We need a compact guided air slide to sell to builders of assembly and packaging machines: an air cylinder with its own guided carriage, which they bolt in and put tooling on. It takes the 25 mm bore place in our range, with 140 mm stroke. It carries 20 kg, centred, moving horizontally at up to 500 mm/s, and must arrive softly yet repeat against a firm end point. Users want to shorten the stroke by 5 mm at the port end and 10 mm at the other. If the load hits something mid-stroke, the drive should let go without damage, and they must be able to recover it without opening it.

Air is 0.5 MPa, sometimes 0.7; proof pressure is 1.05. Both 1/8 NPT connections, for 1/4 inch hose, go at one end, and no hose may move. They want a signal at each end for 24 V NPN inputs. Expect 5 to 50 °C and some carton dust. Keep it within 400 x 160 x 60 mm, fittings included but not loose cable or hose, and under 3.5 kg. The machine bed has holes on 50 x 245 mm, for M6 from above or M8 from below. Tooling takes four M6 on 100 x 60 mm and often overhangs the ends. Customers supply valves and guarding.

Plan on 2,000 a year, at no more than $350 each in parts and labour. We have our own CNC machining, grinding, presses and an assembly room, and regular suppliers for castings, extrusions, mouldings, sheet metal, heat treatment and plating.

---

**What the slide has to survive**

1. A 25 mm piston has 491 mm² of area. It gives 245 N at 0.5 MPa and 344 N at 0.7 MPa, before friction. With about 1.3 kg of carriage and piston, the moving mass is 21.3 kg. At 245 N it reaches 500 mm/s in about 11 mm, so thrust is ample.

2. Stopping is the harder case. Motion brings ½ x 21.3 x 0.5² = 2.7 J, and full thrust over 9.5 mm of braking adds 3.3 J. Each end must take about 6 J.

**Getting the thrust out of the tube**

3. A rod cylinder in line behind the carriage loses on length. Plates, carriage and stroke already take 270 mm; a second barrel of at least 140 mm passes the 400 mm limit. A slotted barrel with a sealing band is short enough, but its band faces the dust and its fixed link can't let go in a crash. I choose a closed tube with magnets inside and outside. The coupling is also the overload release.

4. Each stack has four 5 mm ring magnets between five 2.8 mm steel yokes, 34 mm long, with like poles facing. The tube is non-magnetic 304 stainless with a 0.7 mm wall. Hoop stress at proof pressure is 1.05 x 25 / (2 x 0.7) = 19 MPa, so the wall can stay thin and the stacks close. Each yoke clears the tube by 0.6 mm.

5. I estimate a hold of 430 N cold and 370 N at 60 °C, against 344 N of thrust. Slipping puts like poles face to face, so the magnets are N40M, a grade that resists demagnetising when warm.

6. The outer stack sits in an aluminium sleeve, closed by two acetal wear rings that run on the tube. This cartridge floats in a 44 mm carriage bore with 2 mm round it, so the payload never bears on the thin tube. Two spacers and retaining rings pass its thrust to the carriage.

**Two shafts, one of them an air pipe**

7. Guide shafts above or below the tube would need a 28 mm bushing bore and the centre bore's 47 mm mouth on top of each other: 75 mm before any walls, against 60 allowed. They go beside the tube, at 90 mm centres.

8. Both ports must be at one end. A profile rail would need a separate return pipe, so I use round shafts and bore one of them 7 mm. Its end holds an NPT port. That port sets the diameter: a thread 10.1 mm across leaves under 1 mm of wall in a 12 mm shaft, but 2.9 mm in a 16 mm one.

9. Half of payload and carriage is about 104 N a shaft. At mid-span, over 228 mm, the hollow shaft bends 104 x 228³ / (48 x 206,000 x 3,099) = 0.04 mm. Four standard 16 x 28 x 37 ball bushings carry the carriage.

10. The solid shaft, screwed between seats in both plates, sets their distance. The hollow one screws into the far plate and is held in the port plate by a slit clamp, so its length need not match. A 5 mm cross drilling in the far plate takes the air on to the far chamber.

**Arriving softly, stopping firmly**

11. One 14.7 J oil absorber at each end brakes the last 9.5 mm of travel, out of its own 11 mm stroke. An M14 stop bolt then holds the carriage 1 mm from the plate. The bolts screw in by 6 and 12 mm and still reach through their lock nuts.

12. The piston can travel 2.5 mm past each end of the stroke, so that air presses the carriage on its bolt. I estimate that the piston leads by 2.1 mm at 0.7 MPa; cartridge and ring play take another 0.3 mm. That leaves only 0.1 mm. With warm magnets the damper may touch the spigot, which caps the push on the bolt.

**A carriage that tooling can overhang**

13. The carriage top is at 54 mm and the plates end at 53 mm, so flat tooling passes over them. The underside follows the bores and clears the bed by 2 mm. Price decides the process: an extrusion brings the outline and three rough holes, where solid bar would need all of that milled.

14. An extruded rail on the right side holds two magnetic switches. Their leads leave at the far end, and neither moves.

**How the pieces are made**

- End plates: 6061-T6 bar, milled and anodised. All cross holes are straight drillings from outside.
- Shafts: 100Cr6, turned, induction hardened, ground and chromed, because balls run on them.
- Tube: drawn 304, its bore left as drawn, its outside ground for the wear rings.
- Carriage: 6063-T6 extrusion, sawn; all three bores finished in one set-up.
- Yokes and spacers: stamped DC01, because one slide needs ten yokes. The yokes are ground flat.
- Spigots, piston halves, sleeve and grease rings: turned 6061-T6. Wear rings: turned acetal.
- Tie shaft: 303 stainless, which doesn't short the magnets it carries.
- Stop bolts: 42CrMo4, turned, hardened and plated.
- Piston seals and wipers: moulded nitrile. Dampers: injection-moulded urethane.
- Switch rail: 6063-T6 extrusion, sawn and drilled.
- Bought: magnets, bushings, absorbers, flow controls, switches, O-rings, retaining rings, striker pins, grease cups, screws, nuts, washers, cable plugs and the hand pump, which is packed with the slide and not modelled.

**Putting magnets together in the right order**

1. Build the piston on its tie shaft from the far half: yokes and magnets in turn, near half, nut.
2. Press the far wear ring into the sleeve, load and grease the outer stack, press in the near ring, and fit the far wiper.
3. Press striker pins and grease cups into the carriage and glue in the switch magnet. Fit the far spacer, bushings, grease rings and their retaining rings, then the cartridge. Pass the empty tube through it and close the near end with wiper, spacer and ring.
4. Fit plug, spigot and both shafts to the far plate. Slide on carriage and tube.
5. Push the greased piston in with a plastic rod, at an estimated 350 N. It passes the outer detents and springs back into register; prove this with a depth gauge.
6. Add the near spigot and port plate. Tighten the solid shaft's screw, then the clamp.
7. Fit rail, switches, stops, absorbers and flow controls. Set the stroke and test for leaks.

Absorbers and switches change from outside. Grease enters by a cup on each side of the carriage; a hole in the rail reaches the right one. The piston comes out once the rail, right flow control, port plate and near spigot are off.

**Check against the brief**

- Bore 25 mm, stroke 140 mm: met.
- Stroke adjustment: met, 6 and 12 mm against 5 and 10; the right port's elbow swings aside to reach the near bolt.
- 20 kg at 500 mm/s: thrust suffices; speed through the air passages is to be tested.
- Soft arrival: the energy fits, 6 J against 14.7 J, but the bolt takes over with 1.5 mm of the absorber's stroke left. The speed at that contact isn't shown; it and repeatability are to be tested.
- Release: missed in a plain jam. The slide stalls and pushes with up to 344 N, below the coupling's estimated 430 N; only a harder overload parts it, and that this does no damage is to be tested. A weaker coupling would also slip against the bolt of a shortened stroke, so the slide's instructions have the customer's valves put equal pressure on both chambers when an end signal is overdue, which ends the push. Does the buyer accept up to 344 N on the obstacle until then? If not, a release that can tell an obstacle from a stop bolt has to be worked out.
- Recovery: not shown yet; a hand pump is to do it. Recoupling takes about 290 N with the carriage on a stop set to full stroke, where the spigot catches the piston. Air at 0.5 MPa falls 45 N short, and 0.7 MPa leaves only 54 N over for friction, so a hand pump limited to 0.8 MPa comes with every slide. With the machine's air vented, it feeds the piston through its port and gives 0.8 x 491 = 393 N. That leaves 103 N for friction, to be tested.
- Proof pressure: tube met, 19 MPa against a yield of about 205 MPa for 304; the assembly is to be tested, with plugs in place of the flow controls, which are rated 1 MPa. Their maker must confirm that they stand 1.05 MPa, or others must be chosen.
- Both 1/8 NPT ports at one end, 1/4 inch hose, nothing trailing: met.
- End signals at 24 V NPN: supply and output met, NPN and 24 V within the switches' 4.5 to 28 V; switching by the carriage's magnet is to be tested.
- 5 to 50 °C and dust: to be tested; wipers guard the tube and the coupling is sized at 60 °C.
- Size: met, 364 x 143 x 54 mm over absorbers and switch screws, against 400 x 160 x 60.
- Mass: estimated at 2.9 to 3.2 kg, under 3.5; to be weighed.
- Bed and tooling patterns: met, 50 x 245 mm and four M6 on 100 x 60 mm.
- Overhanging tooling: met over the plates, with 1 mm to spare. Past the port end, the right port's elbow must be swung outward, or its hose stands up in the way.
- $350: not costed; this has to be done for 2,000 a year before release, and the hand pump's price counts in it. The extruded carriage, stamped yokes and standard bushings serve it.

Still open:

- The hot coupling holds only about 8% above full thrust, by estimate. It must be measured at 60 °C; if it falls short, stronger magnets or a smaller yoke gap are needed.
- Each absorber sits 44 mm off centre. Braking 6 J over 9.5 mm averages about 625 N, and I allow for a peak of 814 N. The twist then puts some 435 N on each bushing, and a tall payload adds to it. Their life has to be worked out from the maker's load rating, then tested; if it is too short, larger bushings are needed.
- Flow controls that throttle the exhaust can't brake a stroke into an empty chamber. Full thrust over 140 mm is 48 J, far above the absorber's rating. The customer's valves must fill both chambers before the first stroke. The buyer has yet to agree to that; otherwise the slide needs a soft start of its own.

The model that follows has no release that lets go in a plain jam. That holds up the slide's release for sale until the buyer has answered on the 344 N. The hand pump holds it up too, until it has recoupled a parted slide.

design.py (build123d, millimetres) builds the pieces and their assembly, and ends with product, the parts list, where each made piece names the folder of its shop programs. Its other words: bodies: what moves as one, the first standing still; joins: how the copies of a body hold; joints: a tree, each at 0 in the pose drawn; stops: copies that meet at the end of a range; followers: pushed along until they touch; cables: drawn only; order: each copy with the way it comes from, and how far; show: about six seconds of the product at work; stands: false if it is held, hung or bolted down; mounted: what a wall, door or bench holds; carries: the load of its use; yearly: how many are made in a year; spec: the ratings, loads, sizes and flows of such a product; drives: what moves each axis; tools: tool points with their payload. Part 1 of 2:

FILE: design.py
"""Guided magnetic rodless air slide: 25 bore, 140 stroke, ball bushings, two shock absorbers."""
from math import radians, tan

from build123d import *


# ---------------------------------------------------------------- main sizes
BORE, STROKE = 25, 140
TUBE_D, TUBE_Z = 26.4, 28
SHAFT_SEAT_D, SHAFT_X, SHAFT_Z = 16, 45, 23
SHAFT_D = SHAFT_SEAT_D - 0.03  # as ground; the hard chrome brings it to 16 g6
PLATE_W, PLATE_H, PORT_T, FAR_T = 130, 53, 16.5, 25.5
BLOCK_W, BLOCK_L, BLOCK_TOP = 127, 86, 54
END_GAP = 1  # carriage to plate, on the stop bolt
SPAN = BLOCK_L + STROKE + 2 * END_GAP
FAR_Y = PORT_T + SPAN
LENGTH = FAR_Y + FAR_T
TRAVELLED = 122.5  # the carriage's place, from the port end of its stroke
HOME_Y = PORT_T + END_GAP + BLOCK_L / 2
CARRIAGE_Y = HOME_Y + TRAVELLED
EDGE, LEAD, THREAD_LEAD = 0.3, 0.5, 0.7  # broken edges, lead-in chamfers, thread starts
END_PLAY = 0.4  # of what lies trapped between two faces
PITCH = {3: 0.5, 6: 1, 8: 1.25}  # ISO coarse threads
CORE = {3: 2.5, 6: 5, 8: 6.8}  # their tap drills

# ---------------------------------------------------------------- end plates
MOUNT_X, MOUNT_Y, MOUNT_PITCH = 25, 8.5, STROKE + 105
MOUNT_BORE_D, MOUNT_BORE_DEPTH = 11, 6.5  # takes the head of ISO 4762 M6
MOUNT_M, MOUNT_THREAD = 8, 10  # from below
FAR_MOUNT_Y = MOUNT_Y + MOUNT_PITCH - FAR_Y
STOP_X, STOP_Z, STOP_M, STOP_PITCH = 44, 43, 14, 1.5
PORT_Z = 36
NPT_PITCH, NPT_TAPER, NPT_GAUGE_D, NPT_HEIGHT = 25.4 / 27, 1 / 16, 9.49, 0.65  # 1/8-27 NPT, ASME B1.20.1: E1 at the face, height 0.63 to 0.75
NPT_D, NPT_CORE = NPT_GAUGE_D + NPT_HEIGHT, NPT_GAUGE_D - NPT_HEIGHT
NPT_DEPTHS, NPT_DRILL = [turns * NPT_PITCH for turns in (0, 3, 6, 9)], 8.2  # nine full turns, of which a fitting takes six
NPT_THREAD, CONTROL_IN = NPT_DEPTHS[-1], NPT_DEPTHS[-2]
NPT_BORED = (NPT_CORE - NPT_DRILL) / NPT_TAPER
SHAFT_PORT_DRILLED = 12
SPIGOT_SEAT, SHAFT_SEAT = 5, 2.5  # depths
END_M, END_SCREW_L, END_CLEAR, END_BORE_D, END_WEB = 8, 20, 9, 13.5, 5.7
CLAMP_X, CLAMP_Y, SLIT_W = 58, 8, 1
CLAMP_M, CLAMP_SCREW_L, CLAMP_CLEAR, CLAMP_BORE_D, CLAMP_BORE_DEPTH = 6, 35, 6.4, 10.5, 6.2
CLAMP_THREAD, CLAMP_DRILLED = 43, 46  # from the top
CROSS_Y, CROSS_DEPTH = 19.5, 58.5  # air drilling across the far plate
PLUG_M, PLUG_L, PLUG_THREAD = 6, 8, 10.5
CHAMBER_D, CHAMBER_DEPTH = 21, 22

# ---------------------------------------------------------------- shafts, tube, spigots
SOLID_L, SOLID_THREAD, SOLID_DRILLED = SPAN + 2 * SHAFT_SEAT, 17, 21
SOLID_RELIEF = 4  # clearance bore ahead of each thread: the M8 screw stretches over 9.7 and engages 10.3
HOLLOW_L, AIR_D = FAR_Y + SHAFT_SEAT, 7  # port face to shoulder, and the air bore
KEY_AF, KEY_DEPTH = AIR_D, 8  # hexagon in the air bore: an ISO 2936 key reaches it through the port and tightens the shaft
NECK_D, NECK_L, GLAND_D = 10.4, 2.2, 12.8  # O-ring room behind the hollow shaft's thread
STUD_M, STUD_PITCH, STUD_L = 12, 1, 15
STUD_THREAD, STUD_DRILLED = 19.2, 21.5  # in the far plate
CORD, RING_GROOVE_W, RING_GROOVE_D = 1.5, 2, 22.6  # O-rings, squeezed 20%
SPIGOT_D, SPIGOT_BORE, SPIGOT_FLANGE, SPIGOT_OUT = BORE - 0.06, 16, 2, 8  # the piston can run 2.5 past each end of the stroke
SPIGOT_NOSE_D = BORE - 0.12  # goes into the tube's drawn bore
SPIGOT_RELIEF = 0.3  # the spigot bears on its seat's floor alone, and its flange stays clear of the plate
SPIGOT_GROOVES = (-SPIGOT_SEAT / 2, 5)
TUBE_L = SPAN - 2 * SPIGOT_FLANGE - END_PLAY
TUBE_LEAD = (0.4, 1.5)  # 15 degrees, to a mouth of 25.8: wider than the piston seals' lips and the spigots' O-rings
TUBE_EDGE = (0.1, 0.4)  # outside; both wipers go on heel first, over their own funnel

# ---------------------------------------------------------------- carriage
CHANNEL_X, CHANNEL_DEPTH, CHANNEL_R, CORNER = (13.5, 19.5, 31.5, 35), 2.5, 5, 1
BELLY = [(BLOCK_W / 2, 17, 3), (52, 6.5, 16), (36.5, 6.5, 16), (26.5, 19, 3), (15, 2, 24)]  # x, z, radius: the underside follows the bores
TOOL_X, TOOL_Y, TOOL_M, TOOL_THREAD, TOOL_DRILLED = 50, 30, 6, 10, 13
MOUTH_D, RING_DEPTH = 47, 5
CENTRE_BORE = 44
SPACER_D, SPACER_BORE, SPACER_T = MOUTH_D - 0.2, 32, 2
BUSH_D, BUSH_L, CAGE_D = 28, 37, 22.5  # LM16U
GREASE_RING_D, GREASE_RING_BORE, GREASE_RING_L = BUSH_D - 0.1, 22, 4
GREASE_GROOVE_D, GREASE_GROOVE_W, GREASE_HOLE = 25, 2, 1.5
BUSH_END = GREASE_RING_L / 2 + BUSH_L + END_PLAY / 4  # the rings' slots give the rest of the play
SPACER_END = BLOCK_L / 2 - RING_DEPTH
MOUTH_DEPTH = RING_DEPTH + SPACER_T + END_PLAY / 2
BIG_RING = dict(groove=49.5, slot=1.85, t=1.75, back=4.4, lug=6.4, eye=2.5)  # DIN 472 47 x 1.75
SMALL_RING = dict(groove=29.4, slot=1.3, t=1.2, back=2.9, lug=4.8, eye=2)  # DIN 472 28 x 1.2
STRIKER_D, STRIKER_L, STRIKER_LEAD = 5.01, 8, 0.6  # ISO 8734 5 m6
STRIKER_SEAT, STRIKER_REAMED, STRIKER_DRILL = 4.98, STRIKER_L - 0.5, 4.8  # undersize dowel reamer; the pin stands on a flat floor
CUP_D, CUP_L = 4, 4  # flush grease cups
SENSE_L, SENSE_H, SENSE_T = 5, 3, 2  # switch magnet, poles along the travel: 9 mT at a switch's middle, 2 mT in its side lobes
SENSE_SLOT, SENSE_DEPTH = SENSE_H + 0.2, 2.5  # the magnet fits it only lengthwise

# ---------------------------------------------------------------- magnetic coupling and piston
MAGNETS, MAGNET_T, YOKE_T = 4, 5, 2.8  # in each stack, like poles facing
MAGNET_GRADE = "N40M"  # high coercivity: the rings keep their strength when the coupling slips at 60 C
STACK_L = MAGNETS * MAGNET_T + (MAGNETS + 1) * YOKE_T
YOKE_AT = [-STACK_L / 2 + k * (MAGNET_T + YOKE_T) for k in range(MAGNETS + 1)]
MAGNET_AT = [y + YOKE_T for y in YOKE_AT[:-1]]
YOKE_GAP = 0.6  # to the tube; the magnets' side pull takes up 0.1 of play in each stack, and 0.5 is left to wear
CARTRIDGE_L = 2 * (SPACER_END - SPACER_T) - END_PLAY  # sleeve, outer stack and wear rings float as one between the spacers
WEAR_L, WEAR_FLANGE = (CARTRIDGE_L - STACK_L) / 2, 2  # outer wear ring
SLEEVE_D, SLEEVE_BORE = 40, 37
SLEEVE_L = CARTRIDGE_L - 2 * WEAR_FLANGE - END_PLAY  # the far wear ring stops on its flange, the near one on the stack
OUTER_D, OUTER_YOKE_BORE = SLEEVE_BORE - 0.05, TUBE_D + 2 * YOKE_GAP
OUTER_MAGNET_D, OUTER_MAGNET_BORE = SLEEVE_BORE - 0.2, 28
WEAR_BORE, WEAR_RUN = TUBE_D + 0.1, 12  # still free on the tube at -10 C
WEAR_PRESS_D, WEAR_PRESS_L = SLEEVE_BORE + 0.08, 4  # pressed in beyond the running bore, which so keeps its size
WEAR_GREASE_D = 28.4  # grease room between running bore and wiper
WIPER_SEAT_D, WIPER_T = 34, 3
WIPER_SECTION = [(14.2, 0), (16.6, 0), (17.3, 0.7), (17.3, WIPER_T), (15.6, WIPER_T), (13.9, 5), (12.9, 5), (14.1, 2)]  # free; squeezed 14%
INNER_YOKE_D, INNER_BORE = BORE - 2 * YOKE_GAP, 8  # H7 in yokes and piston halves
INNER_MAGNET_D, INNER_MAGNET_BORE = 23.2, INNER_BORE + 0.1
HALF_D, HALF_L, HALF_SEAT, HALF_BORE = 24, 14.5, 12, 6.4  # piston half
BAND_D, BAND_BORE, BAND_L = BORE - 0.12, 21, 7  # piston wear ring; still free in the tube at 60 C
BAND_SEAT_D, BAND_SEAT_L = BAND_BORE - 0.03, BAND_L + END_PLAY
SEAL_GROOVE_D, SEAL_GROOVE_Z, SEAL_GROOVE_W = 19, 9, 3.5
SEAL_SECTION = [(9.5, 0), (12.1, 0), (12.8, 3.2), (11.9, 3.2), (11.2, 1.5), (10.6, 1.5), (10.1, 3.2), (9.2, 3.2)]  # free; squeezed 17%
TIE_GLAND_D = INNER_BORE + 1.6 * CORD  # its O-ring stops the air along the tie shaft
HUB_D, DAMPER_D, DAMPER_T, DAMPER_DRAFT = 9, 23, 2, 0.6
TIE_D, TIE_M, TIE_L, TIE_THREAD = INNER_BORE - 0.03, 6, 88, 12
TIE_PLAY = 0.6  # the far piston half stops on its shoulder; the near one stays clear of its own, and clamps the stack
TIE_END = (TIE_L - STACK_L + TIE_PLAY) / 2 - HALF_SEAT
TIE_SOCKET_AF, TIE_SOCKET_DEPTH, TIE_SOCKET_DRILLED = 3, 2.5, 3.5  # an ISO 2936 key holds the shaft against each nut
WASHER_D, WASHER_BORE, WASHER_T = 12, 6.4, 1.6  # ISO 7089 M6
HALF_END = STACK_L / 2 + HALF_L

# ---------------------------------------------------------------- stops
ABSORBER_L, ABSORBER_STROKE, ABSORBER_ROD_D = 67.3, 11, 5
ABSORBER_TAIL_D, ABSORBER_TAIL_L, ABSORBER_FLATS = 12.4, 4, 12
ABSORBER_BACK = 0.5  # its nose, behind the plate's face: the stop bolt takes over with 1.5 of the rod's stroke left
ROD_GUIDE_L, ROD_HEAD_D, ROD_HEAD_L = 14, 8, 4
NUT_AF, NUT_T = 17, 6
BOLT_OUT, SOCKET_AF, SOCKET_DEPTH, SOCKET_DRILLED, SOCKET_LEAD = 12.5, 8, 6, 8, 0.8
NEAR_BOLT_L = BOLT_OUT + PORT_T + END_GAP
FAR_BOLT_L = 45
NEAR_SETTING, FAR_SETTING = 6, 12  # how far each bolt screws in and still fills its nut
BOLT_CHAMFER = 1.1

# ---------------------------------------------------------------- flow controls
STEM_D, BANJO_D, BANJO_FROM, BANJO_TO, ELBOW_Z = 10, 14.2, 3, 15, 9
FOOT_D, FOOT_FROM = 12, 1.5  # the collar that keeps the banjo on
SEAM_D, SEAM_Z, SEAM_W, DISH_D = 9.2, 19.4, 0.5, 6  # the groove round the neck, and the dish in the knob
HEX_AF, HEX_TO, NECK_TO, KNURL_TO, KNOB_TO = 12.7, 18.5, 21.5, 24.5, 28.5
KNURL_D, KNOB_D, NEEDLE_D, WAY_D = 10.6, 8.4, 4, 4
LEG_D, LEG_FROM, LEG_L, LEG_FACET = 10.6, 7.3, 14, 3.5
BARREL_D, BARREL_FROM, BARREL_FULL, BARREL_TO = 12.2, 2, 7.5, 21.5
ELBOW_FLATS, ELBOW_FLATS_TO = 10.3, 5.7
COLLAR_D, COLLAR_NECK, COLLAR_TO, HOSE_D = 10.4, 8, 24.4, 6.35  # for 1/4 inch tube
CONTROLS = [(0, PORT_Z, 0, 129, 0), (SHAFT_X, SHAFT_Z, 12, 187, 180)]  # x, z, and the turn of hexagon, banjo, elbow

# ---------------------------------------------------------------- switch rail and switches
RAIL_Y, RAIL_L, RAIL_W, RAIL_WALL, RAIL_LIP = 6, SPAN + 23, 8, 1.3, 1.4
RAIL_Z, RAIL_TOP, RAIL_TOP_W, RAIL_R = 20, 43.5, 5.4, 0.4
CHANNEL_Z, CHANNEL_H = 38.75, 6.5  # takes the switches
NUT_Z, NUT_SLOT_H, NUT_MOUTH_H, NUT_SLOT_W = 30.75, 5.9, 3.4, 2.2  # takes DIN 562 M3
LEAD_Z, LEAD_SLOT_H, LEAD_MOUTH_H = 24.4, 4.2, 3  # takes the near switch's lead
RAIL_M, RAIL_CLEAR, RAIL_SCREW_L, RAIL_THREAD, RAIL_DRILLED = 3, 3.4, 8, 7.5, 8.5
RAIL_RELIEF = 2  # clearance bore ahead of each thread: the M3 screw stretches over 3.3 and engages 4.7
RAIL_HOLES = (7.5, RAIL_L - 7.5)
NOZZLE_D, NOZZLE_Y, CUP_Z = 4.5, 80, LEAD_Z  # for a needle nozzle; the cup behind the rail passes it at every setting of the stops
SWITCH_L, SWITCH_H, SWITCH_TAB_T, SWITCH_TAB_W, SWITCH_TAB_Y = 22, 6.2, 2.5, 7, -7.5
SWITCH_BEVEL, SWITCH_SCREW_L, SQUARE_AF, SQUARE_T = 3.6, 8, 5.5, 1.8
LEAD_D, CONNECTOR_D, CONNECTOR_L = 3.4, 10, 32
CONNECTOR_X, CONNECTOR_Y = (62, 76), LENGTH + 45
SWITCH_Y = (HOME_Y, HOME_Y + STROKE)

BASE = (Align.CENTER, Align.CENTER, Align.MIN)
UP, DOWN, LEFT, RIGHT, FRONT, BACK = (0, 0, 1), (0, 0, -1), (-1, 0, 0), (1, 0, 0), (0, -1, 0), (0, 1, 0)


# ---------------------------------------------------------------- features
def on(normal, *points):
    """Places on a face that looks along normal."""
    return Locations(*[Plane(point, z_dir=normal) for point in points])


def bore(d, depth, lead=LEAD):
    """A hole with a chamfered mouth."""
    Hole(d / 2, depth)
    Cone(d / 2 - lead, d / 2 + lead, 2 * lead, align=(Align.CENTER, Align.CENTER, Align.MAX), mode=Mode.SUBTRACT)


def tapped(m, thread, drilled, core=None):
    """A tapped hole, with its tap drill running on."""
    bore(m, thread, EDGE)
    Hole((core or CORE[m]) / 2, drilled)


def relieved(m, thread, drilled, clear, relief):
    """A tapped hole that starts below a clearance bore, so that its screw stretches over more than a diameter."""
    bore(clear, relief, EDGE)
    Hole(m / 2, thread)
    Hole(CORE[m] / 2, drilled)


def pipe_port(drilled):
    """A 1/8 NPT port: thread and core narrow 1 in 16, and the core runs out into the drilled hole."""
    inward = (Align.CENTER, Align.CENTER, Align.MAX)
    for d, depth in ((NPT_D, NPT_THREAD), (NPT_CORE, NPT_BORED)):
        Cone((d - depth * NPT_TAPER) / 2, d / 2, depth, align=inward, mode=Mode.SUBTRACT)
    CounterSinkHole(NPT_DRILL / 2, NPT_D / 2 + EDGE, drilled, 90)


def half_section(points):
    """A closed outline of (radius, z), to be revolved."""
    with BuildSketch(Plane.XZ) as section:
        with BuildLine():
            Polyline(*points, close=True)
        make_face()
    return section.sketch


def groove(inner_d, outer_d, z, width):
    """A groove round the z axis, from z up."""
    corners = [(inner_d / 2, z), (outer_d / 2, z), (outer_d / 2, z + width), (inner_d / 2, z + width)]
    revolve(half_section(corners), Axis.Z, mode=Mode.SUBTRACT)


def hexagon(af, z):
    with BuildSketch(Plane.XY.offset(z)) as outline:
        RegularPolygon(af / 2, 6, major_radius=False)
    return outline.sketch


def rims(part, d, *heights):
    """The round edges of diameter d at these heights."""
    return [e for e in part.edges().filter_by(GeomType.CIRCLE)
            if abs(2 * e.radius - d) < 1e-4 and any(abs(e.arc_center.Z - z) < 1e-4 for z in heights)]


def knurl(d, z, length, count):
    with Locations((0, 0, z)), PolarLocations(d / 2, count):
        Box(0.4, 0.4, length, rotation=(0, 0, 45), align=BASE, mode=Mode.SUBTRACT)


def ring(d, hole, length, lead=0):
    with BuildPart() as part:
        Cylinder(d / 2, length, align=BASE)
        Hole(hole / 2)
        if lead:
            chamfer(part.edges().filter_by(GeomType.CIRCLE), lead)
    return part.part


def hex_nut(af, hole, height):
    """A hexagon with 30 degree chamfers."""
    corner = 0.58 * af
    drop = (corner - 0.49 * af) * tan(radians(30))
    with BuildPart() as part:
        revolve(half_section([(hole / 2, 0), (0.49 * af, 0), (corner, drop), (corner, height - drop),
                              (0.49 * af, height), (hole / 2, height)]), Axis.Z)
        extrude(hexagon(af, 0), height, mode=Mode.INTERSECT)
    return part.part


# ---------------------------------------------------------------- frame
def end_plate(thickness, mount_y, inward):
    """What both plates have: mounting holes, stop threads, and the seats of spigot and solid shaft."""
    outward, inner_y, outer_y = (FRONT, thickness, 0) if inward == BACK else (BACK, 0, thickness)
    with BuildPart() as plate:
        Box(PLATE_W, thickness, PLATE_H, align=(Align.CENTER, Align.MIN, Align.MIN))
        chamfer(plate.edges().filter_by(Axis.Y, reverse=True), EDGE)
        with on(UP, (-MOUNT_X, mount_y, PLATE_H), (MOUNT_X, mount_y, PLATE_H)):
            bore(MOUNT_BORE_D, MOUNT_BORE_DEPTH, EDGE)
        with on(DOWN, (-MOUNT_X, mount_y, 0), (MOUNT_X, mount_y, 0)):
            tapped(MOUNT_M, MOUNT_THREAD, PLATE_H)
        for normal, y in ((inward, inner_y), (outward, outer_y)):
            with on(normal, (-STOP_X, y, STOP_Z), (STOP_X, y, STOP_Z)):
                bore(STOP_M, thickness, EDGE)
        with on(inward, (0, inner_y, TUBE_Z)):
            bore(BORE, SPIGOT_SEAT, EDGE)
        with on(inward, (-SHAFT_X, inner_y, SHAFT_Z)):
            bore(SHAFT_SEAT_D, SHAFT_SEAT, EDGE)
        with on(outward, (-SHAFT_X, outer_y, SHAFT_Z)):
            bore(END_BORE_D, thickness - SHAFT_SEAT - END_WEB, EDGE)
            Hole(END_CLEAR / 2, thickness)
    return plate.part


def make_port_plate():
    with BuildPart() as plate:
        add(end_plate(PORT_T, MOUNT_Y, BACK))
        with on(FRONT, (0, 0, PORT_Z)):
            pipe_port(PORT_T)  # it opens into the spigot's seat
        # Slit clamp for the hollow shaft
        for normal, y in ((FRONT, 0), (BACK, PORT_T)):
            with on(normal, (SHAFT_X, y, SHAFT_Z)):
                bore(SHAFT_SEAT_D, PORT_T, EDGE)
        with Locations((SHAFT_X, 0, SHAFT_Z)):
            Box(PLATE_W / 2 - SHAFT_X, PORT_T, SLIT_W, align=(Align.MIN, Align.MIN, Align.CENTER), mode=Mode.SUBTRACT)
        with on(UP, (CLAMP_X, CLAMP_Y, PLATE_H)):
            CounterBoreHole(CLAMP_CLEAR / 2, CLAMP_BORE_D / 2, CLAMP_BORE_DEPTH, PLATE_H - SHAFT_Z)
            tapped(CLAMP_M, CLAMP_THREAD, CLAMP_DRILLED)
        with on(RIGHT, (PLATE_W / 2, RAIL_Y + RAIL_HOLES[0], CHANNEL_Z)):
            relieved(RAIL_M, RAIL_THREAD, RAIL_DRILLED, RAIL_CLEAR, RAIL_RELIEF)
    return plate.part


def make_far_plate():
    with BuildPart() as plate:
        add(end_plate(FAR_T, FAR_MOUNT_Y, FRONT))
        # Seat, O-ring gland and thread of the hollow shaft
        with on(FRONT, (SHAFT_X, 0, SHAFT_Z)):
            bore(SHAFT_SEAT_D, SHAFT_SEAT, EDGE)
            tapped(STUD_M, STUD_THREAD, STUD_DRILLED, STUD_M - STUD_PITCH)
        with on(FRONT, (SHAFT_X, SHAFT_SEAT, SHAFT_Z)):
            bore(GLAND_D, NECK_L, EDGE)
        # The air's way from that shaft to the far chamber
        with on(FRONT, (0, 0, TUBE_Z)):
            Hole(CHAMBER_D / 2, CHAMBER_DEPTH)
        with on(RIGHT, (PLATE_W / 2, CROSS_Y, SHAFT_Z)):
            tapped(PLUG_M, PLUG_THREAD, CROSS_DEPTH)
        with on(RIGHT, (PLATE_W / 2, RAIL_Y + RAIL_HOLES[1] - FAR_Y, CHANNEL_Z)):
            relieved(RAIL_M, RAIL_THREAD, RAIL_DRILLED, RAIL_CLEAR, RAIL_RELIEF)
    return plate.part


def make_solid_shaft():
    with BuildPart() as shaft:
        Cylinder(SHAFT_D / 2, SOLID_L, align=BASE)
        chamfer(rims(shaft, SHAFT_D, 0, SOLID_L), LEAD)
        for normal, z in ((DOWN, 0), (UP, SOLID_L)):
            with on(normal, (0, 0, z)):
                relieved(END_M, SOLID_THREAD, SOLID_DRILLED, END_CLEAR, SOLID_RELIEF)
    return shaft.part


def make_hollow_shaft():
    with BuildPart() as shaft:
        Cylinder(SHAFT_D / 2, HOLLOW_L, align=BASE)
        Cylinder(STUD_M / 2, HOLLOW_L + STUD_L, align=BASE)
        groove(NECK_D, SHAFT_D, HOLLOW_L, NECK_L)
        chamfer(rims(shaft, SHAFT_D, 0, HOLLOW_L), LEAD)
        chamfer(rims(shaft, STUD_M, HOLLOW_L + STUD_L), THREAD_LEAD)
        with on(DOWN, (0, 0, 0)):
            pipe_port(SHAFT_PORT_DRILLED)
        Hole(AIR_D / 2)
        extrude(hexagon(KEY_AF, SHAFT_PORT_DRILLED), KEY_DEPTH, mode=Mode.SUBTRACT)
    return shaft.part


def make_tube():
    inner, outer = BORE / 2, TUBE_D / 2
    end = [(inner, TUBE_LEAD[1]), (inner + TUBE_LEAD[0], 0), (outer - TUBE_EDGE[0], 0), (outer, TUBE_EDGE[1])]
    with BuildPart() as tube:
        revolve(half_section(end + [(r, TUBE_L - z) for r, z in reversed(end)]), Axis.Z)
    return tube.part


def make_spigot():
    """z = 0 is the plate's inner face."""
    with BuildPart() as spigot:
        with Locations((0, 0, -SPIGOT_SEAT)):
            Cylinder(SPIGOT_D / 2, SPIGOT_SEAT + SPIGOT_RELIEF, align=BASE)
        with Locations((0, 0, SPIGOT_RELIEF)):
            Cylinder(TUBE_D / 2, SPIGOT_FLANGE - SPIGOT_RELIEF, align=BASE)
        Cylinder(SPIGOT_NOSE_D / 2, SPIGOT_OUT, align=BASE)
        Hole(SPIGOT_BORE / 2)
        chamfer([edge for d in (SPIGOT_D, SPIGOT_NOSE_D, SPIGOT_BORE) for edge in rims(spigot, d, -SPIGOT_SEAT, SPIGOT_OUT)], LEAD)
        for z in SPIGOT_GROOVES:
            groove(RING_GROOVE_D, BORE, z - RING_GROOVE_W / 2, RING_GROOVE_W)
    return spigot.part


def stop_bolt(length):
    """z = 0 is the end that the carriage meets."""
    with BuildPart() as bolt:
        Cylinder(STOP_M / 2, length, align=BASE)
        chamfer(rims(bolt, STOP_M, 0, length), BOLT_CHAMFER)
        with on(UP, (0, 0, length)):
            bore(SOCKET_AF, SOCKET_DRILLED, SOCKET_LEAD)
        extrude(hexagon(SOCKET_AF, length), -SOCKET_DEPTH, mode=Mode.SUBTRACT)
    return bolt.part


def make_near_stop_bolt():
    return stop_bolt(NEAR_BOLT_L)


def make_far_stop_bolt():
    return stop_bolt(FAR_BOLT_L)


def rail_section():
    """x = 0 lies on the plates' side."""
    from_left = (Align.MIN, Align.CENTER)
    with BuildSketch() as section:
        with Locations((0, RAIL_Z)):
            Rectangle(RAIL_W, CHANNEL_Z - RAIL_Z, align=Align.MIN)
            Rectangle(RAIL_TOP_W, RAIL_TOP - RAIL_Z, align=Align.MIN)
        for z, height in ((CHANNEL_Z, CHANNEL_H), (NUT_Z, NUT_MOUTH_H), (LEAD_Z, LEAD_MOUTH_H)):
            with Locations((RAIL_WALL, z)):
                Rectangle(RAIL_W, height, align=from_left, mode=Mode.SUBTRACT)
        with Locations((RAIL_W - RAIL_LIP - NUT_SLOT_W, NUT_Z)):
            Rectangle(NUT_SLOT_W, NUT_SLOT_H, align=from_left, mode=Mode.SUBTRACT)
        with Locations((RAIL_WALL, LEAD_Z)):
            RectangleRounded(RAIL_W - RAIL_LIP - RAIL_WALL, LEAD_SLOT_H, RAIL_R, align=from_left, mode=Mode.SUBTRACT)
        fillet([v for v in section.vertices() if round(v.X, 3) in (RAIL_W, RAIL_TOP_W)], RAIL_R)
    return section.sketch


def make_switch_rail():
    with BuildPart() as rail:
        extrude(Plane.XZ * rail_section(), RAIL_L, dir=BACK)
        with on(LEFT, *[(0, y, CHANNEL_Z) for y in RAIL_HOLES]):
            Hole(RAIL_CLEAR / 2, RAIL_W)
        with on(LEFT, (0, NOZZLE_Y, CUP_Z)):
            Hole(NOZZLE_D / 2, 2 * RAIL_WALL)
    return rail.part


# ---------------------------------------------------------------- carriage
def block_section(skim=0):
    """The extrusion's outline; skim is the stock on its three lands."""
    a, b, c, d = CHANNEL_X
    top, floor, rise = BLOCK_TOP + skim, BLOCK_TOP - CHANNEL_DEPTH, skim / CHANNEL_DEPTH
    side = BLOCK_W / 2
    half = [(a - (b - a) * rise, top), (b, floor), (c, floor), (d + (d - c) * rise, top),
            (side - CORNER - skim, top), (side, BLOCK_TOP - CORNER), *[(x, z) for x, z, _ in BELLY]]
    with BuildSketch() as section:
        Polygon(*[(-x, z) for x, z in half], *reversed(half), align=None)
        for x, z, radius in [(b, floor, CHANNEL_R), (c, floor, CHANNEL_R), *BELLY]:
            fillet([section.vertices().sort_by_distance((way * x, z))[0] for way in (-1, 1)], radius)
    return section.sketch


def make_slide_block():
    """y = 0 is the middle of its length."""
    end = BLOCK_L / 2
    with BuildPart() as block:
        extrude(Plane.XZ * block_section(), end, both=True)
        chamfer(block.faces().filter_by(Axis.Y).edges(), LEAD)
        for normal, way in ((FRONT, -1), (BACK, 1)):
            with on(normal, (0, way * end, TUBE_Z)):
                bore(MOUTH_D, MOUTH_DEPTH, EDGE)
                Hole(CENTRE_BORE / 2, BLOCK_L)
            with on(normal, (0, way * SPACER_END, TUBE_Z)):
                Cylinder(BIG_RING["groove"] / 2, BIG_RING["slot"], align=BASE, mode=Mode.SUBTRACT)
            for x in (-SHAFT_X, SHAFT_X):
                with on(normal, (x, way * end, SHAFT_Z)):
                    bore(BUSH_D, BLOCK_L, EDGE)  # H7
                with on(normal, (x, way * BUSH_END, SHAFT_Z)):
                    Cylinder(SMALL_RING["groove"] / 2, SMALL_RING["slot"], align=BASE, mode=Mode.SUBTRACT)
            with on(normal, (-STOP_X, way * end, STOP_Z)):
                bore(STRIKER_SEAT, STRIKER_REAMED, EDGE)
                Hole(STRIKER_DRILL / 2, STRIKER_L)
        with Locations((0, 0, BLOCK_TOP)), GridLocations(2 * TOOL_X, 2 * TOOL_Y, 2, 2):
            tapped(TOOL_M, TOOL_THREAD, TOOL_DRILLED)
        # Grease cups and switch magnet
        for normal, way in ((LEFT, -1), (RIGHT, 1)):
            with on(normal, (way * BLOCK_W / 2, 0, CUP_Z)):
                bore(CUP_D, BLOCK_W / 2 - SHAFT_X, EDGE)
        with BuildSketch(Plane.YZ.offset(BLOCK_W / 2)), Locations((0, CHANNEL_Z)):
            SlotCenterToCenter(SENSE_L, SENSE_SLOT)
        extrude(amount=-SENSE_DEPTH, mode=Mode.SUBTRACT)
        chamfer(block.faces().sort_by(Axis.X)[-1].inner_wires().sort_by(Axis.Z)[-1].edges(), EDGE)
    return block.part


def make_sleeve():
    with BuildPart() as sleeve:
        add(ring(SLEEVE_D, SLEEVE_BORE, SLEEVE_L))
        chamfer(rims(sleeve, SLEEVE_D, 0, SLEEVE_L), EDGE)
        chamfer(rims(sleeve, SLEEVE_BORE, 0, SLEEVE_L), LEAD)
    return sleeve.part


def make_spacer():
    return ring(SPACER_D, SPACER_BORE, SPACER_T)


def make_outer_yoke():
    return ring(OUTER_D, OUTER_YOKE_BORE, YOKE_T)


def make_outer_wear_ring():
    """A flanged bush that closes the sleeve: z = 0 bears on the stack, and the cup at the top holds the wiper."""
    shoulder, grease_lead = WEAR_L - WEAR_FLANGE, (WEAR_GREASE_D - WEAR_BORE) / 2
    land = shoulder - WEAR_PRESS_L
    with BuildPart() as bush:
        revolve(half_section([(WEAR_BORE / 2, 0), (OUTER_D / 2, 0), (OUTER_D / 2, land - LEAD), (WEAR_PRESS_D / 2, land),
                              (WEAR_PRESS_D / 2, shoulder), (SLEEVE_D / 2, shoulder), (SLEEVE_D / 2, WEAR_L), (WEAR_GREASE_D / 2, WEAR_L),
                              (WEAR_GREASE_D / 2, WEAR_RUN + grease_lead), (WEAR_BORE / 2, WEAR_RUN)]), Axis.Z)
        chamfer(rims(bush, WEAR_BORE, 0) + rims(bush, OUTER_D, 0), LEAD)
        chamfer(rims(bush, SLEEVE_D, WEAR_L), EDGE)
        with on(UP, (0, 0, WEAR_L)):
            bore(WIPER_SEAT_D, WIPER_T, EDGE)
    return bush.part


def make_wiper():
    with BuildPart() as wiper:
        revolve(half_section(WIPER_SECTION), Axis.Z)
    return wiper.part


def make_grease_ring():
    with BuildPart() as spacer:
        add(ring(GREASE_RING_D, GREASE_RING_BORE, GREASE_RING_L, EDGE))
        groove(GREASE_GROOVE_D, BUSH_D, (GREASE_RING_L - GREASE_GROOVE_W) / 2, GREASE_GROOVE_W)
        with on(RIGHT, (0, 0, GREASE_RING_L / 2)):
            Hole(GREASE_HOLE / 2)
    return spacer.part


# ---------------------------------------------------------------- piston
def make_tie_shaft():
    with BuildPart() as shaft:
        Cylinder(TIE_M / 2, TIE_L, align=BASE)
        with Locations((0, 0, TIE_END)):
            Cylinder(TIE_D / 2, TIE_L - 2 * TIE_END, align=BASE)
        chamfer(rims(shaft, TIE_M, 0, TIE_L), THREAD_LEAD)
        chamfer(rims(shaft, TIE_D, TIE_END, TIE_L - TIE_END), EDGE)
        for normal, z, inward in ((DOWN, 0, 1), (UP, TIE_L, -1)):
            with on(normal, (0, 0, z)):
                bore(TIE_SOCKET_AF, TIE_SOCKET_DRILLED, EDGE)
            extrude(hexagon(TIE_SOCKET_AF, z), inward * TIE_SOCKET_DEPTH, mode=Mode.SUBTRACT)
    return shaft.part


def make_inner_yoke():
    return ring(INNER_YOKE_D, INNER_BORE, YOKE_T)


def make_piston_half():
    """z = 0 bears on the stack."""
    with BuildPart() as half:
        Cylinder(HALF_D / 2, HALF_L, align=BASE)
        Cylinder(HUB_D / 2, HALF_L + DAMPER_T, align=BASE)
        groove(BAND_SEAT_D, BORE, 0, BAND_SEAT_L)
        groove(SEAL_GROOVE_D, BORE, SEAL_GROOVE_Z, SEAL_GROOVE_W)
        chamfer(rims(half, HALF_D, HALF_L) + rims(half, BAND_SEAT_D, 0), LEAD)
        chamfer(rims(half, HUB_D, HALF_L + DAMPER_T), EDGE)
        with on(UP, (0, 0, HALF_L + DAMPER_T)):
            bore(HALF_BORE, HALF_L + DAMPER_T, EDGE)
        with on(DOWN, (0, 0, 0)):
            bore(TIE_GLAND_D, RING_GROOVE_W, EDGE)
        with on(DOWN, (0, 0, RING_GROOVE_W)):
            bore(INNER_BORE, HALF_SEAT - RING_GROOVE_W, EDGE)
    return half.part


def make_piston_wear_ring():
    return ring(BAND_D, BAND_BORE, BAND_L, EDGE)


def make_damper():
    lean = DAMPER_T * tan(radians(DAMPER_DRAFT))
    with BuildPart() as damper:
        revolve(half_section([(HUB_D / 2 + lean, 0), (DAMPER_D / 2, 0), (DAMPER_D / 2 - lean, DAMPER_T), (HUB_D / 2, DAMPER_T)]), Axis.Z)
    return damper.part


def make_piston_seal():
    """A U-cup; its lips face the chamber."""
    with BuildPart() as seal:
        revolve(half_section(SEAL_SECTION), Axis.Z)
    return seal.part


# ---------------------------------------------------------------- bought: standard parts
def make_cap_screw(m, length, head_d, key):
    with BuildPart() as screw:
        revolve(half_section([(0, -length), (m / 2 - 0.6, -length), (m / 2, 0.6 - length), (m / 2, 0), (head_d / 2, 0),
                              (head_d / 2, 0.9 * m), (0.45 * head_d, m), (0, m)]), Axis.Z)
        extrude(hexagon(key, m), -0.55 * m, mode=Mode.SUBTRACT)
    return screw.part


def make_pan_screw(length):
    with BuildPart() as screw:
        Cylinder(2.8, 2.4, align=BASE)
        fillet(rims(screw, 5.6, 2.4), 1.2)
        with Locations((0, 0, -length)):
            Cylinder(RAIL_M / 2, length, align=BASE)
        chamfer(rims(screw, RAIL_M, -length), EDGE)
        with Locations((0, 0, 2.4)):
            Box(3, 0.7, 2.8, mode=Mode.SUBTRACT)
            Box(0.7, 3, 2.8, mode=Mode.SUBTRACT)
    return screw.part


def make_piston_nut():
    """ISO 7040, with its nylon insert."""
    with BuildPart() as nut:
        add(hex_nut(10, TIE_M, 5.2))
        revolve(half_section([(TIE_M / 2, 5.2), (4.7, 5.2), (4, 7), (TIE_M / 2, 7)]), Axis.Z)
    return nut.part


def make_passage_plug():
    with BuildPart() as plug:
        with Locations((0, 0, -PLUG_L)):
            Cylinder(PLUG_M / 2, PLUG_L, align=BASE)
        chamfer(rims(plug, PLUG_M, -PLUG_L), 0.6)
        extrude(hexagon(3, 0), -3, mode=Mode.SUBTRACT)
    return plug.part


def make_o_ring(seat_d):
    """Stretched onto its seat, in a gland of 0.8 cords."""
    with BuildPart() as seal:
        Torus(seat_d / 2 + 0.4 * CORD, CORD / 2)
    return seal.part


def make_retaining_ring(size):
    """DIN 472 as it sits in its groove, with the gap toward +x."""
    r, gap = size["groove"] / 2, size["lug"]
    with BuildPart() as clip:
        with BuildSketch():
            Circle(r)
            with Locations((0.2 * size["back"], 0)):
                Circle(r - 0.8 * size["back"], mode=Mode.SUBTRACT)
            with Locations((r, gap), (r, -gap)):
                RectangleRounded(2.2 * size["lug"], size["lug"], 0.4 * size["lug"])
            Circle(r, mode=Mode.INTERSECT)
            with Locations((r, 0)):
                Rectangle(r, gap, mode=Mode.SUBTRACT)
            with Locations((r - 0.65 * gap, gap), (r - 0.65 * gap, -gap)):
                Circle(size["eye"] / 2, mode=Mode.SUBTRACT)
        extrude(amount=size["t"])
    return clip.part


def make_pin(d, length, lead):
    with BuildPart() as pin:
        Cylinder(d / 2, length, align=BASE)
        chamfer(rims(pin, d, 0, length), lead)
    return pin.part


def make_switch_magnet():
    """x = 0 lies on the floor of its slot; the poles are its ends in y."""
    with BuildPart() as magnet:
        Box(SENSE_T, SENSE_L, SENSE_H, align=(Align.MIN, Align.CENTER, Align.CENTER))
    return magnet.part


def make_grease_cup():
    """A press-in ball oiler; z = 0 is its outer face."""
    with BuildPart() as cup:
        add(make_pin(CUP_D + 0.04, CUP_L, EDGE))
        Cone(1.3, 0.8, 0.5, align=BASE, mode=Mode.SUBTRACT)
    return cup.part


# ---------------------------------------------------------------- bought: units
def make_bushing_shell():
    with BuildPart() as shell:
        add(ring(BUSH_D, CAGE_D, BUSH_L))
        chamfer(rims(shell, BUSH_D, 0, BUSH_L), LEAD)
        for z in (5.25, BUSH_L - 5.25 - 1.6):
            groove(27, BUSH_D, z, 1.6)
    return shell.part


def make_bushing_cage():
    """Ball cage and end seal."""
    return ring(CAGE_D, SHAFT_SEAT_D, BUSH_L, LEAD)


def make_absorber_rod():
    """Drawn right out; z = 0 is the nose of the body."""
    with BuildPart() as rod:
        with Locations((0, 0, -ABSORBER_STROKE)):
            Cylinder(ABSORBER_ROD_D / 2, ABSORBER_STROKE + ROD_GUIDE_L, align=BASE)
        with Locations((0, 0, ROD_GUIDE_L)):
            Cylinder(ROD_HEAD_D / 2, ROD_HEAD_L, align=BASE)
        chamfer(rims(rod, ABSORBER_ROD_D, -ABSORBER_STROKE), LEAD)
    return rod.part


def make_absorber_body():
    r, tail, neck = STOP_M / 2, ABSORBER_TAIL_D / 2, ABSORBER_L - ABSORBER_TAIL_L
    with BuildPart() as body:
        revolve(half_section([(0, 0), (tail, 0), (r, r - tail), (r, neck - (r - tail)), (tail, neck),
                              (tail, ABSORBER_L), (0, ABSORBER_L)]), Axis.Z)
        chamfer(rims(body, ABSORBER_TAIL_D, ABSORBER_L), EDGE)
        with Locations((0, 0, neck)), PolarLocations(ABSORBER_FLATS / 2, 2):
            Box(STOP_M, STOP_M, ABSORBER_TAIL_L, align=(Align.MIN, Align.CENTER, Align.MIN), mode=Mode.SUBTRACT)
        with on(UP, (0, 0, ABSORBER_L)):
            bore(1.6, 2, 0.7)  # oil filler
        Hole((ABSORBER_ROD_D + 0.05) / 2, ROD_GUIDE_L)
        with Locations((0, 0, ROD_GUIDE_L)):
            Cylinder((ROD_HEAD_D + 0.05) / 2, ROD_HEAD_L + ABSORBER_STROKE, align=BASE, mode=Mode.SUBTRACT)
    return body.part


def make_control_body():
    """z = 0 is the port's face; the taper thread is drawn as it wedges there, 1.6 turns past hand-tight."""
    tip, root = ((NPT_D + z * NPT_TAPER) / 2 for z in (LEAD - CONTROL_IN, FOOT_FROM))
    with BuildPart() as body:
        revolve(half_section([(0, -CONTROL_IN), (tip - LEAD, -CONTROL_IN), (tip, LEAD - CONTROL_IN),
                              (root, FOOT_FROM), (STEM_D / 2, FOOT_FROM), (STEM_D / 2, NECK_TO - 1),
                              (STEM_D / 2 - 1, NECK_TO), (0, NECK_TO)]), Axis.Z)
        groove(SEAM_D, BANJO_D, SEAM_Z, SEAM_W)
        with Locations((0, 0, FOOT_FROM)):
            add(make_pin(FOOT_D, BANJO_FROM - FOOT_FROM, 0.2))
        with Locations((0, 0, BANJO_TO)):
            add(hex_nut(HEX_AF, NEEDLE_D, HEX_TO - BANJO_TO))
        groove(7, BANJO_D, ELBOW_Z - WAY_D / 2, WAY_D)
        Hole(NEEDLE_D / 2)
        with on(RIGHT, (0, 0, ELBOW_Z)):
            Hole(1.5)
    return body.part


def make_control_needle():
    with BuildPart() as needle:
        revolve(half_section([(0, ELBOW_Z - 1), (0.6, ELBOW_Z - 1), (NEEDLE_D / 2, ELBOW_Z + 4), (NEEDLE_D / 2, KNURL_TO + LEAD),
                              (KNOB_D / 2, KNURL_TO + LEAD), (KNOB_D / 2, KNOB_TO), (0, KNOB_TO)]), Axis.Z)
        chamfer(rims(needle, KNOB_D, KNOB_TO), LEAD)
        with on(UP, (0, 0, KNOB_TO)):
            Hole(DISH_D / 2, EDGE)
        knurl(KNOB_D, KNURL_TO, KNOB_TO - KNURL_TO, 30)
    return needle.part


def make_control_lock_nut():
    with BuildPart() as nut:
        add(ring(KNURL_D, NEEDLE_D, KNURL_TO - NECK_TO, 0.4))
        knurl(KNURL_D, 0, KNURL_TO - NECK_TO, 36)
    return nut.part


def make_control_banjo():
    """The ring that swivels on the body; the origin lies where the elbow's axis meets the body's."""
    with BuildPart() as banjo:
        with Locations((0, 0, BANJO_FROM - ELBOW_Z)):
            add(make_pin(BANJO_D, BANJO_TO - BANJO_FROM, 0.2))
        with on(RIGHT, (0, 0, 0)):
            add(make_pin(LEG_D, LEG_FROM, 0.15))
            Cylinder(WAY_D / 2, LEG_FROM, align=BASE, mode=Mode.SUBTRACT)
        Hole(STEM_D / 2)
    return banjo.part


def make_control_elbow():
    """It swivels about x; the tube goes in along y."""
    with BuildPart() as elbow:
        with BuildLine() as way:
            Polyline((LEG_FROM, 0), (LEG_L, 0), (LEG_L, BARREL_TO))
        with BuildSketch(Plane.YZ.offset(LEG_FROM)):
            Circle(LEG_D / 2)
        sweep(path=way.wire(), transition=Transition.RIGHT)
        split(bisect_by=Plane((LEG_L + LEG_FACET, -LEG_FACET, 0), z_dir=(-1, 1, 0)))
        chamfer(elbow.faces().sort_by(Axis.X)[0].edges(), 0.15)
        with on(BACK, (LEG_L, BARREL_FROM, 0)):
            Cone(LEG_D / 2 - 0.1, BARREL_D / 2, BARREL_FULL - BARREL_FROM, align=BASE)
        with on(BACK, (LEG_L, BARREL_FULL, 0)):
            Cylinder(BARREL_D / 2, BARREL_TO - BARREL_FULL, align=BASE)
        for normal, way in ((UP, 1), (DOWN, -1)):
            with on(normal, (LEG_L, 0, way * ELBOW_FLATS / 2)):
                Box(2 * ELBOW_FLATS_TO, 2 * ELBOW_FLATS_TO, BARREL_D, align=BASE, mode=Mode.SUBTRACT)
        with on(BACK, (LEG_L, BARREL_TO, 0)):
            CounterBoreHole(HOSE_D / 2, COLLAR_NECK / 2, 5, 14)
            Hole(WAY_D / 2 + 0.2, BARREL_TO + WAY_D / 2 + 0.2)
        with on(LEFT, (LEG_FROM, 0, 0)):
            Hole(WAY_D / 2, LEG_L - LEG_FROM)
    return elbow.part


def make_control_collar():
    """The release collar; z = 0 is the elbow's mouth."""
    top = COLLAR_TO - BARREL_TO
    with BuildPart() as collar:
        revolve(half_section([(HOSE_D / 2, -5), (COLLAR_NECK / 2, -5), (COLLAR_NECK / 2, 1), (COLLAR_D / 2, 1),
                              (COLLAR_D / 2, top), (HOSE_D / 2, top)]), Axis.Z)
        fillet(rims(collar, COLLAR_D, top) + rims(collar, HOSE_D, top), 0.6)
    return collar.part


def make_switch():
    """x = 0 is the rail's outer face, z = 0 the middle of its channel"""
    with BuildPart() as switch:
        with Locations((SWITCH_TAB_T, 0, 0)):
            Box(SWITCH_TAB_T + RAIL_W - RAIL_WALL - 0.2, SWITCH_L, SWITCH_H, align=(Align.MAX, Align.CENTER, Align.CENTER))
        chamfer(switch.edges().filter_by(Axis.Y).group_by(Axis.Z)[-1].sort_by(Axis.X)[-1], SWITCH_BEVEL)
        with BuildSketch(Plane.YZ):
            with Locations((SWITCH_TAB_Y, NUT_Z - CHANNEL_Z)):
                Circle(SWITCH_TAB_W / 2)
                Rectangle(SWITCH_TAB_W, CHANNEL_Z - NUT_Z, align=(Align.CENTER, Align.MIN))
                Circle(RAIL_CLEAR / 2, mode=Mode.SUBTRACT)
        extrude(amount=SWITCH_TAB_T)
        with on(RIGHT, (SWITCH_TAB_T, 2, -SWITCH_BEVEL / 2)):
            Cylinder(1, 0.8, align=BASE)  # indicator lamp
    return switch.part


def make_square_nut():
    with BuildPart() as nut:
        Box(SQUARE_AF, SQUARE_AF, SQUARE_T, align=BASE)
        Hole(RAIL_M / 2)
    return nut.part


def make_lead_plug():
    """M8, three pins, keyed by their pattern (IEC 61076-2-104); the lead enters at z = 0"""
    r = CONNECTOR_D / 2
    with BuildPart() as plug:
        revolve(half_section([(0, 0), (2.8, 0), (r, 8), (r, CONNECTOR_L - 7), (4, CONNECTOR_L - 7), (4, CONNECTOR_L),
                              (3, CONNECTOR_L), (3, CONNECTOR_L - 6), (0, CONNECTOR_L - 6)]), Axis.Z)
        with Locations((0, 0, CONNECTOR_L - 6)), PolarLocations(1.7, 3, angular_range=270):
            Cylinder(0.5, 5, align=BASE)
    return plug.part


# ---------------------------------------------------------------- places
def facing(way, x, y, z, turn=0):
    """The piece's z along the tube: away from the port face (way = 1) or toward it (-1)."""
    return Location((x, y, z), (-90 * way, 0, turn))


def riding(way, offset, x=0, z=TUBE_Z, turn=0):
    """On the carriage, offset from its middle and pointing that way."""
    return facing(way, x, CARRIAGE_Y + way * offset, z, turn)


def sideways(way, x, y, z):
    return Location((x, y, z), (0, 90 * way, 0))


ENDS = (-1, 1)
SHAFTS = (-SHAFT_X, SHAFT_X)
INNER_FACE, OUTER_FACE = {-1: PORT_T, 1: FAR_Y}, {-1: 0, 1: LENGTH}
RAIL_X = PLATE_W / 2
RAIL_FACE = RAIL_X + RAIL_W
CONTROL_AT = [facing(-1, x, 0, z, turn) for x, z, turn, _, _ in CONTROLS]
ELBOW_AT = [facing(-1, x, -ELBOW_Z, z, turn) * Rot(swivel, 0, 0) for x, z, _, turn, swivel in CONTROLS]
MOUTH_AT = [place * facing(1, LEG_L, BARREL_TO, 0) for place in ELBOW_AT]
ABSORBER_TURN, ABSORBER_NUT_TURNS, STOP_NUT_TURN, SOCKET_TURN, RING_TURN = 10, (12, 0), 33, -5, 190

if __name__ == "__main__":
    spigot, spigot_ring, tie_ring = make_spigot(), make_o_ring(RING_GROOVE_D), make_o_ring(INNER_BORE)
    shaft_screw = make_cap_screw(END_M, END_SCREW_L, 13, 6)
    rail_screw, switch_screw = make_pan_screw(RAIL_SCREW_L), make_pan_screw(SWITCH_SCREW_L)
    lock_nut, piston_nut, washer = hex_nut(NUT_AF, STOP_M, NUT_T), make_piston_nut(), ring(WASHER_D, WASHER_BORE, WASHER_T)
    absorber_body, absorber_rod = make_absorber_body(), make_absorber_rod()
    control_body, needle, needle_nut = make_control_body(), make_control_needle(), make_control_lock_nut()
    banjo, elbow, collar = make_control_banjo(), make_control_elbow(), make_control_collar()
    switch, square_nut, lead_plug = make_switch(), make_square_nut(), make_lead_plug()
    shell, cage, grease_ring, grease_cup = make_bushing_shell(), make_bushing_cage(), make_grease_ring(), make_grease_cup()
    small_ring, big_ring = make_retaining_ring(SMALL_RING), make_retaining_ring(BIG_RING)
    striker = make_pin(STRIKER_D, STRIKER_L, STRIKER_LEAD)
    spacer, outer_wear_ring, wiper = make_spacer(), make_outer_wear_ring(), make_wiper()
    outer_yoke, outer_magnet = make_outer_yoke(), ring(OUTER_MAGNET_D, OUTER_MAGNET_BORE, MAGNET_T, EDGE)
    inner_yoke, inner_magnet = make_inner_yoke(), ring(INNER_MAGNET_D, INNER_MAGNET_BORE, MAGNET_T, EDGE)
    piston_half, piston_wear_ring, piston_seal, damper = make_piston_half(), make_piston_wear_ring(), make_piston_seal(), make_damper()

    assembly = Compound(children=[
        Location() * make_port_plate(),  # Port plate-1
        Location((0, FAR_Y, 0)) * make_far_plate(),  # Far plate-1
        facing(1, -SHAFT_X, PORT_T - SHAFT_SEAT, SHAFT_Z) * make_solid_shaft(),  # Solid shaft-1
        facing(1, SHAFT_X, 0, SHAFT_Z) * make_hollow_shaft(),  # Hollow shaft-1
        facing(1, SHAFT_X, HOLLOW_L + NECK_L / 2, SHAFT_Z) * make_o_ring(NECK_D),  # Shaft O-ring-1
        *[facing(w, -SHAFT_X, INNER_FACE[w] + w * (SHAFT_SEAT + END_WEB), SHAFT_Z, 45) * shaft_screw for w in ENDS],  # Shaft screw
        Location((CLAMP_X, CLAMP_Y, PLATE_H - CLAMP_BORE_DEPTH)) * make_cap_screw(CLAMP_M, CLAMP_SCREW_L, 10, 5),  # Clamp screw-1
        sideways(1, RAIL_X - LEAD, FAR_Y + CROSS_Y, SHAFT_Z) * make_passage_plug(),  # Passage plug-1
        facing(1, 0, PORT_T + SPIGOT_FLANGE, TUBE_Z) * make_tube(),  # Cylinder tube-1
        *[facing(-w, 0, INNER_FACE[w], TUBE_Z) * spigot for w in ENDS],  # Spigot
        *[facing(1, 0, INNER_FACE[w] - w * y, TUBE_Z) * spigot_ring for w in ENDS for y in SPIGOT_GROOVES],  # Spigot O-ring
        facing(-1, STOP_X, PORT_T + END_GAP, STOP_Z, SOCKET_TURN) * make_near_stop_bolt(),  # Near stop bolt-1
        facing(1, STOP_X, FAR_Y - END_GAP, STOP_Z) * make_far_stop_bolt(),  # Far stop bolt-1
        *[facing(w, STOP_X, OUTER_FACE[w], STOP_Z, STOP_NUT_TURN) * lock_nut for w in ENDS],  # Stop nut
        *[facing(w, -STOP_X, INNER_FACE[w] + w * ABSORBER_BACK, STOP_Z, ABSORBER_TURN) * absorber_body for w in ENDS],  # Absorber body
        *[facing(w, -STOP_X, INNER_FACE[w] + w * ABSORBER_BACK, STOP_Z) * absorber_rod for w in ENDS],  # Absorber rod
        *[facing(w, -STOP_X, OUTER_FACE[w] + w * k * NUT_T, STOP_Z, turn) * lock_nut
          for w in ENDS for k, turn in enumerate(ABSORBER_NUT_TURNS)],  # Absorber nut
        *[place * control_body for place in CONTROL_AT],  # Flow control body
        *[place * needle for place in CONTROL_AT],  # Flow control needle
        *[place * Pos(0, 0, NECK_TO) * needle_nut for place in CONTROL_AT],  # Flow control lock nut
        *[place * banjo for place in ELBOW_AT],  # Flow control banjo
        *[place * elbow for place in ELBOW_AT],  # Flow control elbow
        *[place * collar for place in MOUTH_AT],  # Flow control collar
        Location((RAIL_X, RAIL_Y, 0)) * make_switch_rail(),  # Switch rail-1
        *[sideways(1, RAIL_X + RAIL_WALL, RAIL_Y + y, CHANNEL_Z) * rail_screw for y in RAIL_HOLES],  # Rail screw
        *[Location((RAIL_FACE, y, CHANNEL_Z)) * switch for y in SWITCH_Y],  # Auto switch
        *[sideways(1, RAIL_FACE + SWITCH_TAB_T, y + SWITCH_TAB_Y, NUT_Z) * switch_screw for y in SWITCH_Y],  # Switch screw
        *[sideways(-1, RAIL_FACE - RAIL_LIP, y + SWITCH_TAB_Y, NUT_Z) * square_nut for y in SWITCH_Y],  # Switch nut
        *[facing(1, x, CONNECTOR_Y, CONNECTOR_D / 2) * lead_plug for x in CONNECTOR_X],  # Lead plug
        Location((0, CARRIAGE_Y, 0)) * make_slide_block(),  # Slide block-1
        *[riding(w, GREASE_RING_L / 2, x, SHAFT_Z) * shell for x in SHAFTS for w in ENDS],  # Ball bushing shell
        *[riding(w, GREASE_RING_L / 2, x, SHAFT_Z) * cage for x in SHAFTS for w in ENDS],  # Ball bushing cage
        *[riding(w, BUSH_END, x, SHAFT_Z, 90 * w) * small_ring for x in SHAFTS for w in ENDS],  # Small retaining ring
        *[riding(1, -GREASE_RING_L / 2, x, SHAFT_Z) * grease_ring for x in SHAFTS],  # Grease ring
        *[sideways(-w, w * BLOCK_W / 2, CARRIAGE_Y, CUP_Z) * grease_cup for w in ENDS],  # Grease cup
        *[riding(w, BLOCK_L / 2 - STRIKER_L, -STOP_X, STOP_Z) * striker for w in ENDS],  # Striker pin
        Location((BLOCK_W / 2 - SENSE_DEPTH, CARRIAGE_Y, CHANNEL_Z)) * make_switch_magnet(),  # Switch magnet-1
        riding(1, (END_PLAY - SLEEVE_L) / 2) * make_sleeve(),  # Sleeve-1
        *[riding(1, y) * outer_yoke for y in YOKE_AT],  # Outer yoke
        *[riding(1, y) * outer_magnet for y in MAGNET_AT],  # Outer magnet
        *[riding(w, STACK_L / 2) * outer_wear_ring for w in ENDS],  # Outer wear ring
        *[riding(w, CARTRIDGE_L / 2 - WIPER_T) * wiper for w in ENDS],  # Wiper
        *[riding(w, SPACER_END - SPACER_T) * spacer for w in ENDS],  # Spacer
        *[riding(w, SPACER_END, turn=RING_TURN) * big_ring for w in ENDS],  # Large retaining ring
        riding(1, (TIE_PLAY - TIE_L) / 2) * make_tie_shaft(),  # Tie shaft-1
        *[riding(1, y) * inner_yoke for y in YOKE_AT],  # Inner yoke
        *[riding(1, y) * inner_magnet for y in MAGNET_AT],  # Inner magnet
        *[riding(w, STACK_L / 2) * piston_half for w in ENDS],  # Piston half
        *[riding(w, STACK_L / 2) * piston_wear_ring for w in ENDS],  # Piston wear ring
        *[riding(w, STACK_L / 2 + SEAL_GROOVE_Z) * piston_seal for w in ENDS],  # Piston seal
        *[riding(w, STACK_L / 2 + RING_GROOVE_W / 2) * tie_ring for w in ENDS],  # Piston O-ring
        *[riding(w, HALF_END) * damper for w in ENDS],  # Damper
        *[riding(w, HALF_END + DAMPER_T) * washer for w in ENDS],  # Piston washer
        *[riding(w, HALF_END + DAMPER_T + WASHER_T) * piston_nut for w in ENDS],  # Piston nut
    ])


# ---------------------------------------------------------------- the product
def thread(male, d, start, end, pitch=None):
    return {"male": male, "d": d, "pitch": pitch or PITCH[d], "from": list(start), "to": list(end)}


def pipe_thread(male, depths, mouth, inward):
    """A taper thread, listed in lengths of three turns, each by its small end."""
    at = lambda depth: Vector(mouth) + Vector(inward) * depth
    return [thread(male, NPT_D - end * NPT_TAPER, at(start), at(end), NPT_PITCH) for start, end in zip(depths, depths[1:])]


def made(folder, material, finish, *threads):
    return {"folder": folder, "material": material, "finish": finish, **({"threads": list(threads)} if threads else {})}


def bought(name, material, finish, grams, *threads, **more):
    return {"bought": name, "material": material, "finish": finish, "grams": grams, **({"threads": list(threads)} if threads else {}), **more}


def put(way, travel, *copies):
    return {"put": list(copies), "from": list(way), "travel": travel}


def group(name, first, *steps):
    return {"group": name, "steps": [{"put": [first]}, *steps]}


def stacked(side, travel):
    """Yokes and magnets in turn, from the far end to the near one."""
    names = [f"{side} {kind}-{k}" for k in range(1, MAGNETS + 2) for kind in ("yoke", "magnet")][:-1]
    return [put(FRONT, travel, name) for name in reversed(names)]


def piston_end(k, way):
    return [put(way, 35, name) for name in (f"@piston end {k}", f"Piston washer-{k}", f"Piston nut-{k}")]


def setting(name, x, end, travel, plate, nuts, first=()):
    """To shorten the stroke, the nuts are run back, the outer one first, and the stop bolt or absorber is screwed in as far."""
    turn, after, joints = 360 * travel / STOP_PITCH, dict(first), []
    screw = {"type": "screw", "at": [x, OUTER_FACE[end], STOP_Z], "pitch": STOP_PITCH, "range": [0, turn]}
    for nut, seat in zip(nuts, [*nuts[1:], plate]):
        joints.append({"name": nut.lower(), "on": name, "moves": nut.lower(), "axis": [0, end, 0], "after": after, "holds_by": [nut, seat], **screw})
        after = {**after, nut.lower(): turn}
    return [{"name": name, "on": "frame", "moves": name, "axis": [0, -end, 0], "after": after, "holds_by": [nuts[-1], plate], **screw}, *joints]


def swivel(k, way, angle):
    """A flow control's elbow swings out from the plate; its own seal keeps it set."""
    pivot = Plane(ELBOW_AT[k - 1])
    return {"name": f"elbow {k}", "type": "hinge", "on": "frame", "moves": f"elbow {k}", "at": list(pivot.origin), "axis": list(way * pivot.x_dir),
            "range": [0, angle], "holds_by": [f"Flow control elbow-{k}", f"Flow control banjo-{k}"]}


def along_rail(x, y, z):
    return ["frame", [x, y, z], list(BACK)]


ANODISED, OLIVE, WHITE = "anodised aluminium", "#74705a zinc steel", "#e2e1de plastic"
ABSORBER = "shock absorber RB1411, M14x1.5, 11 mm stroke, 14.7 J, with return spring"
CONTROL = "meter-out flow control AS2301F-N01-07S, 1/8 NPT with sealant, 1/4 inch push-in, 1 MPa"
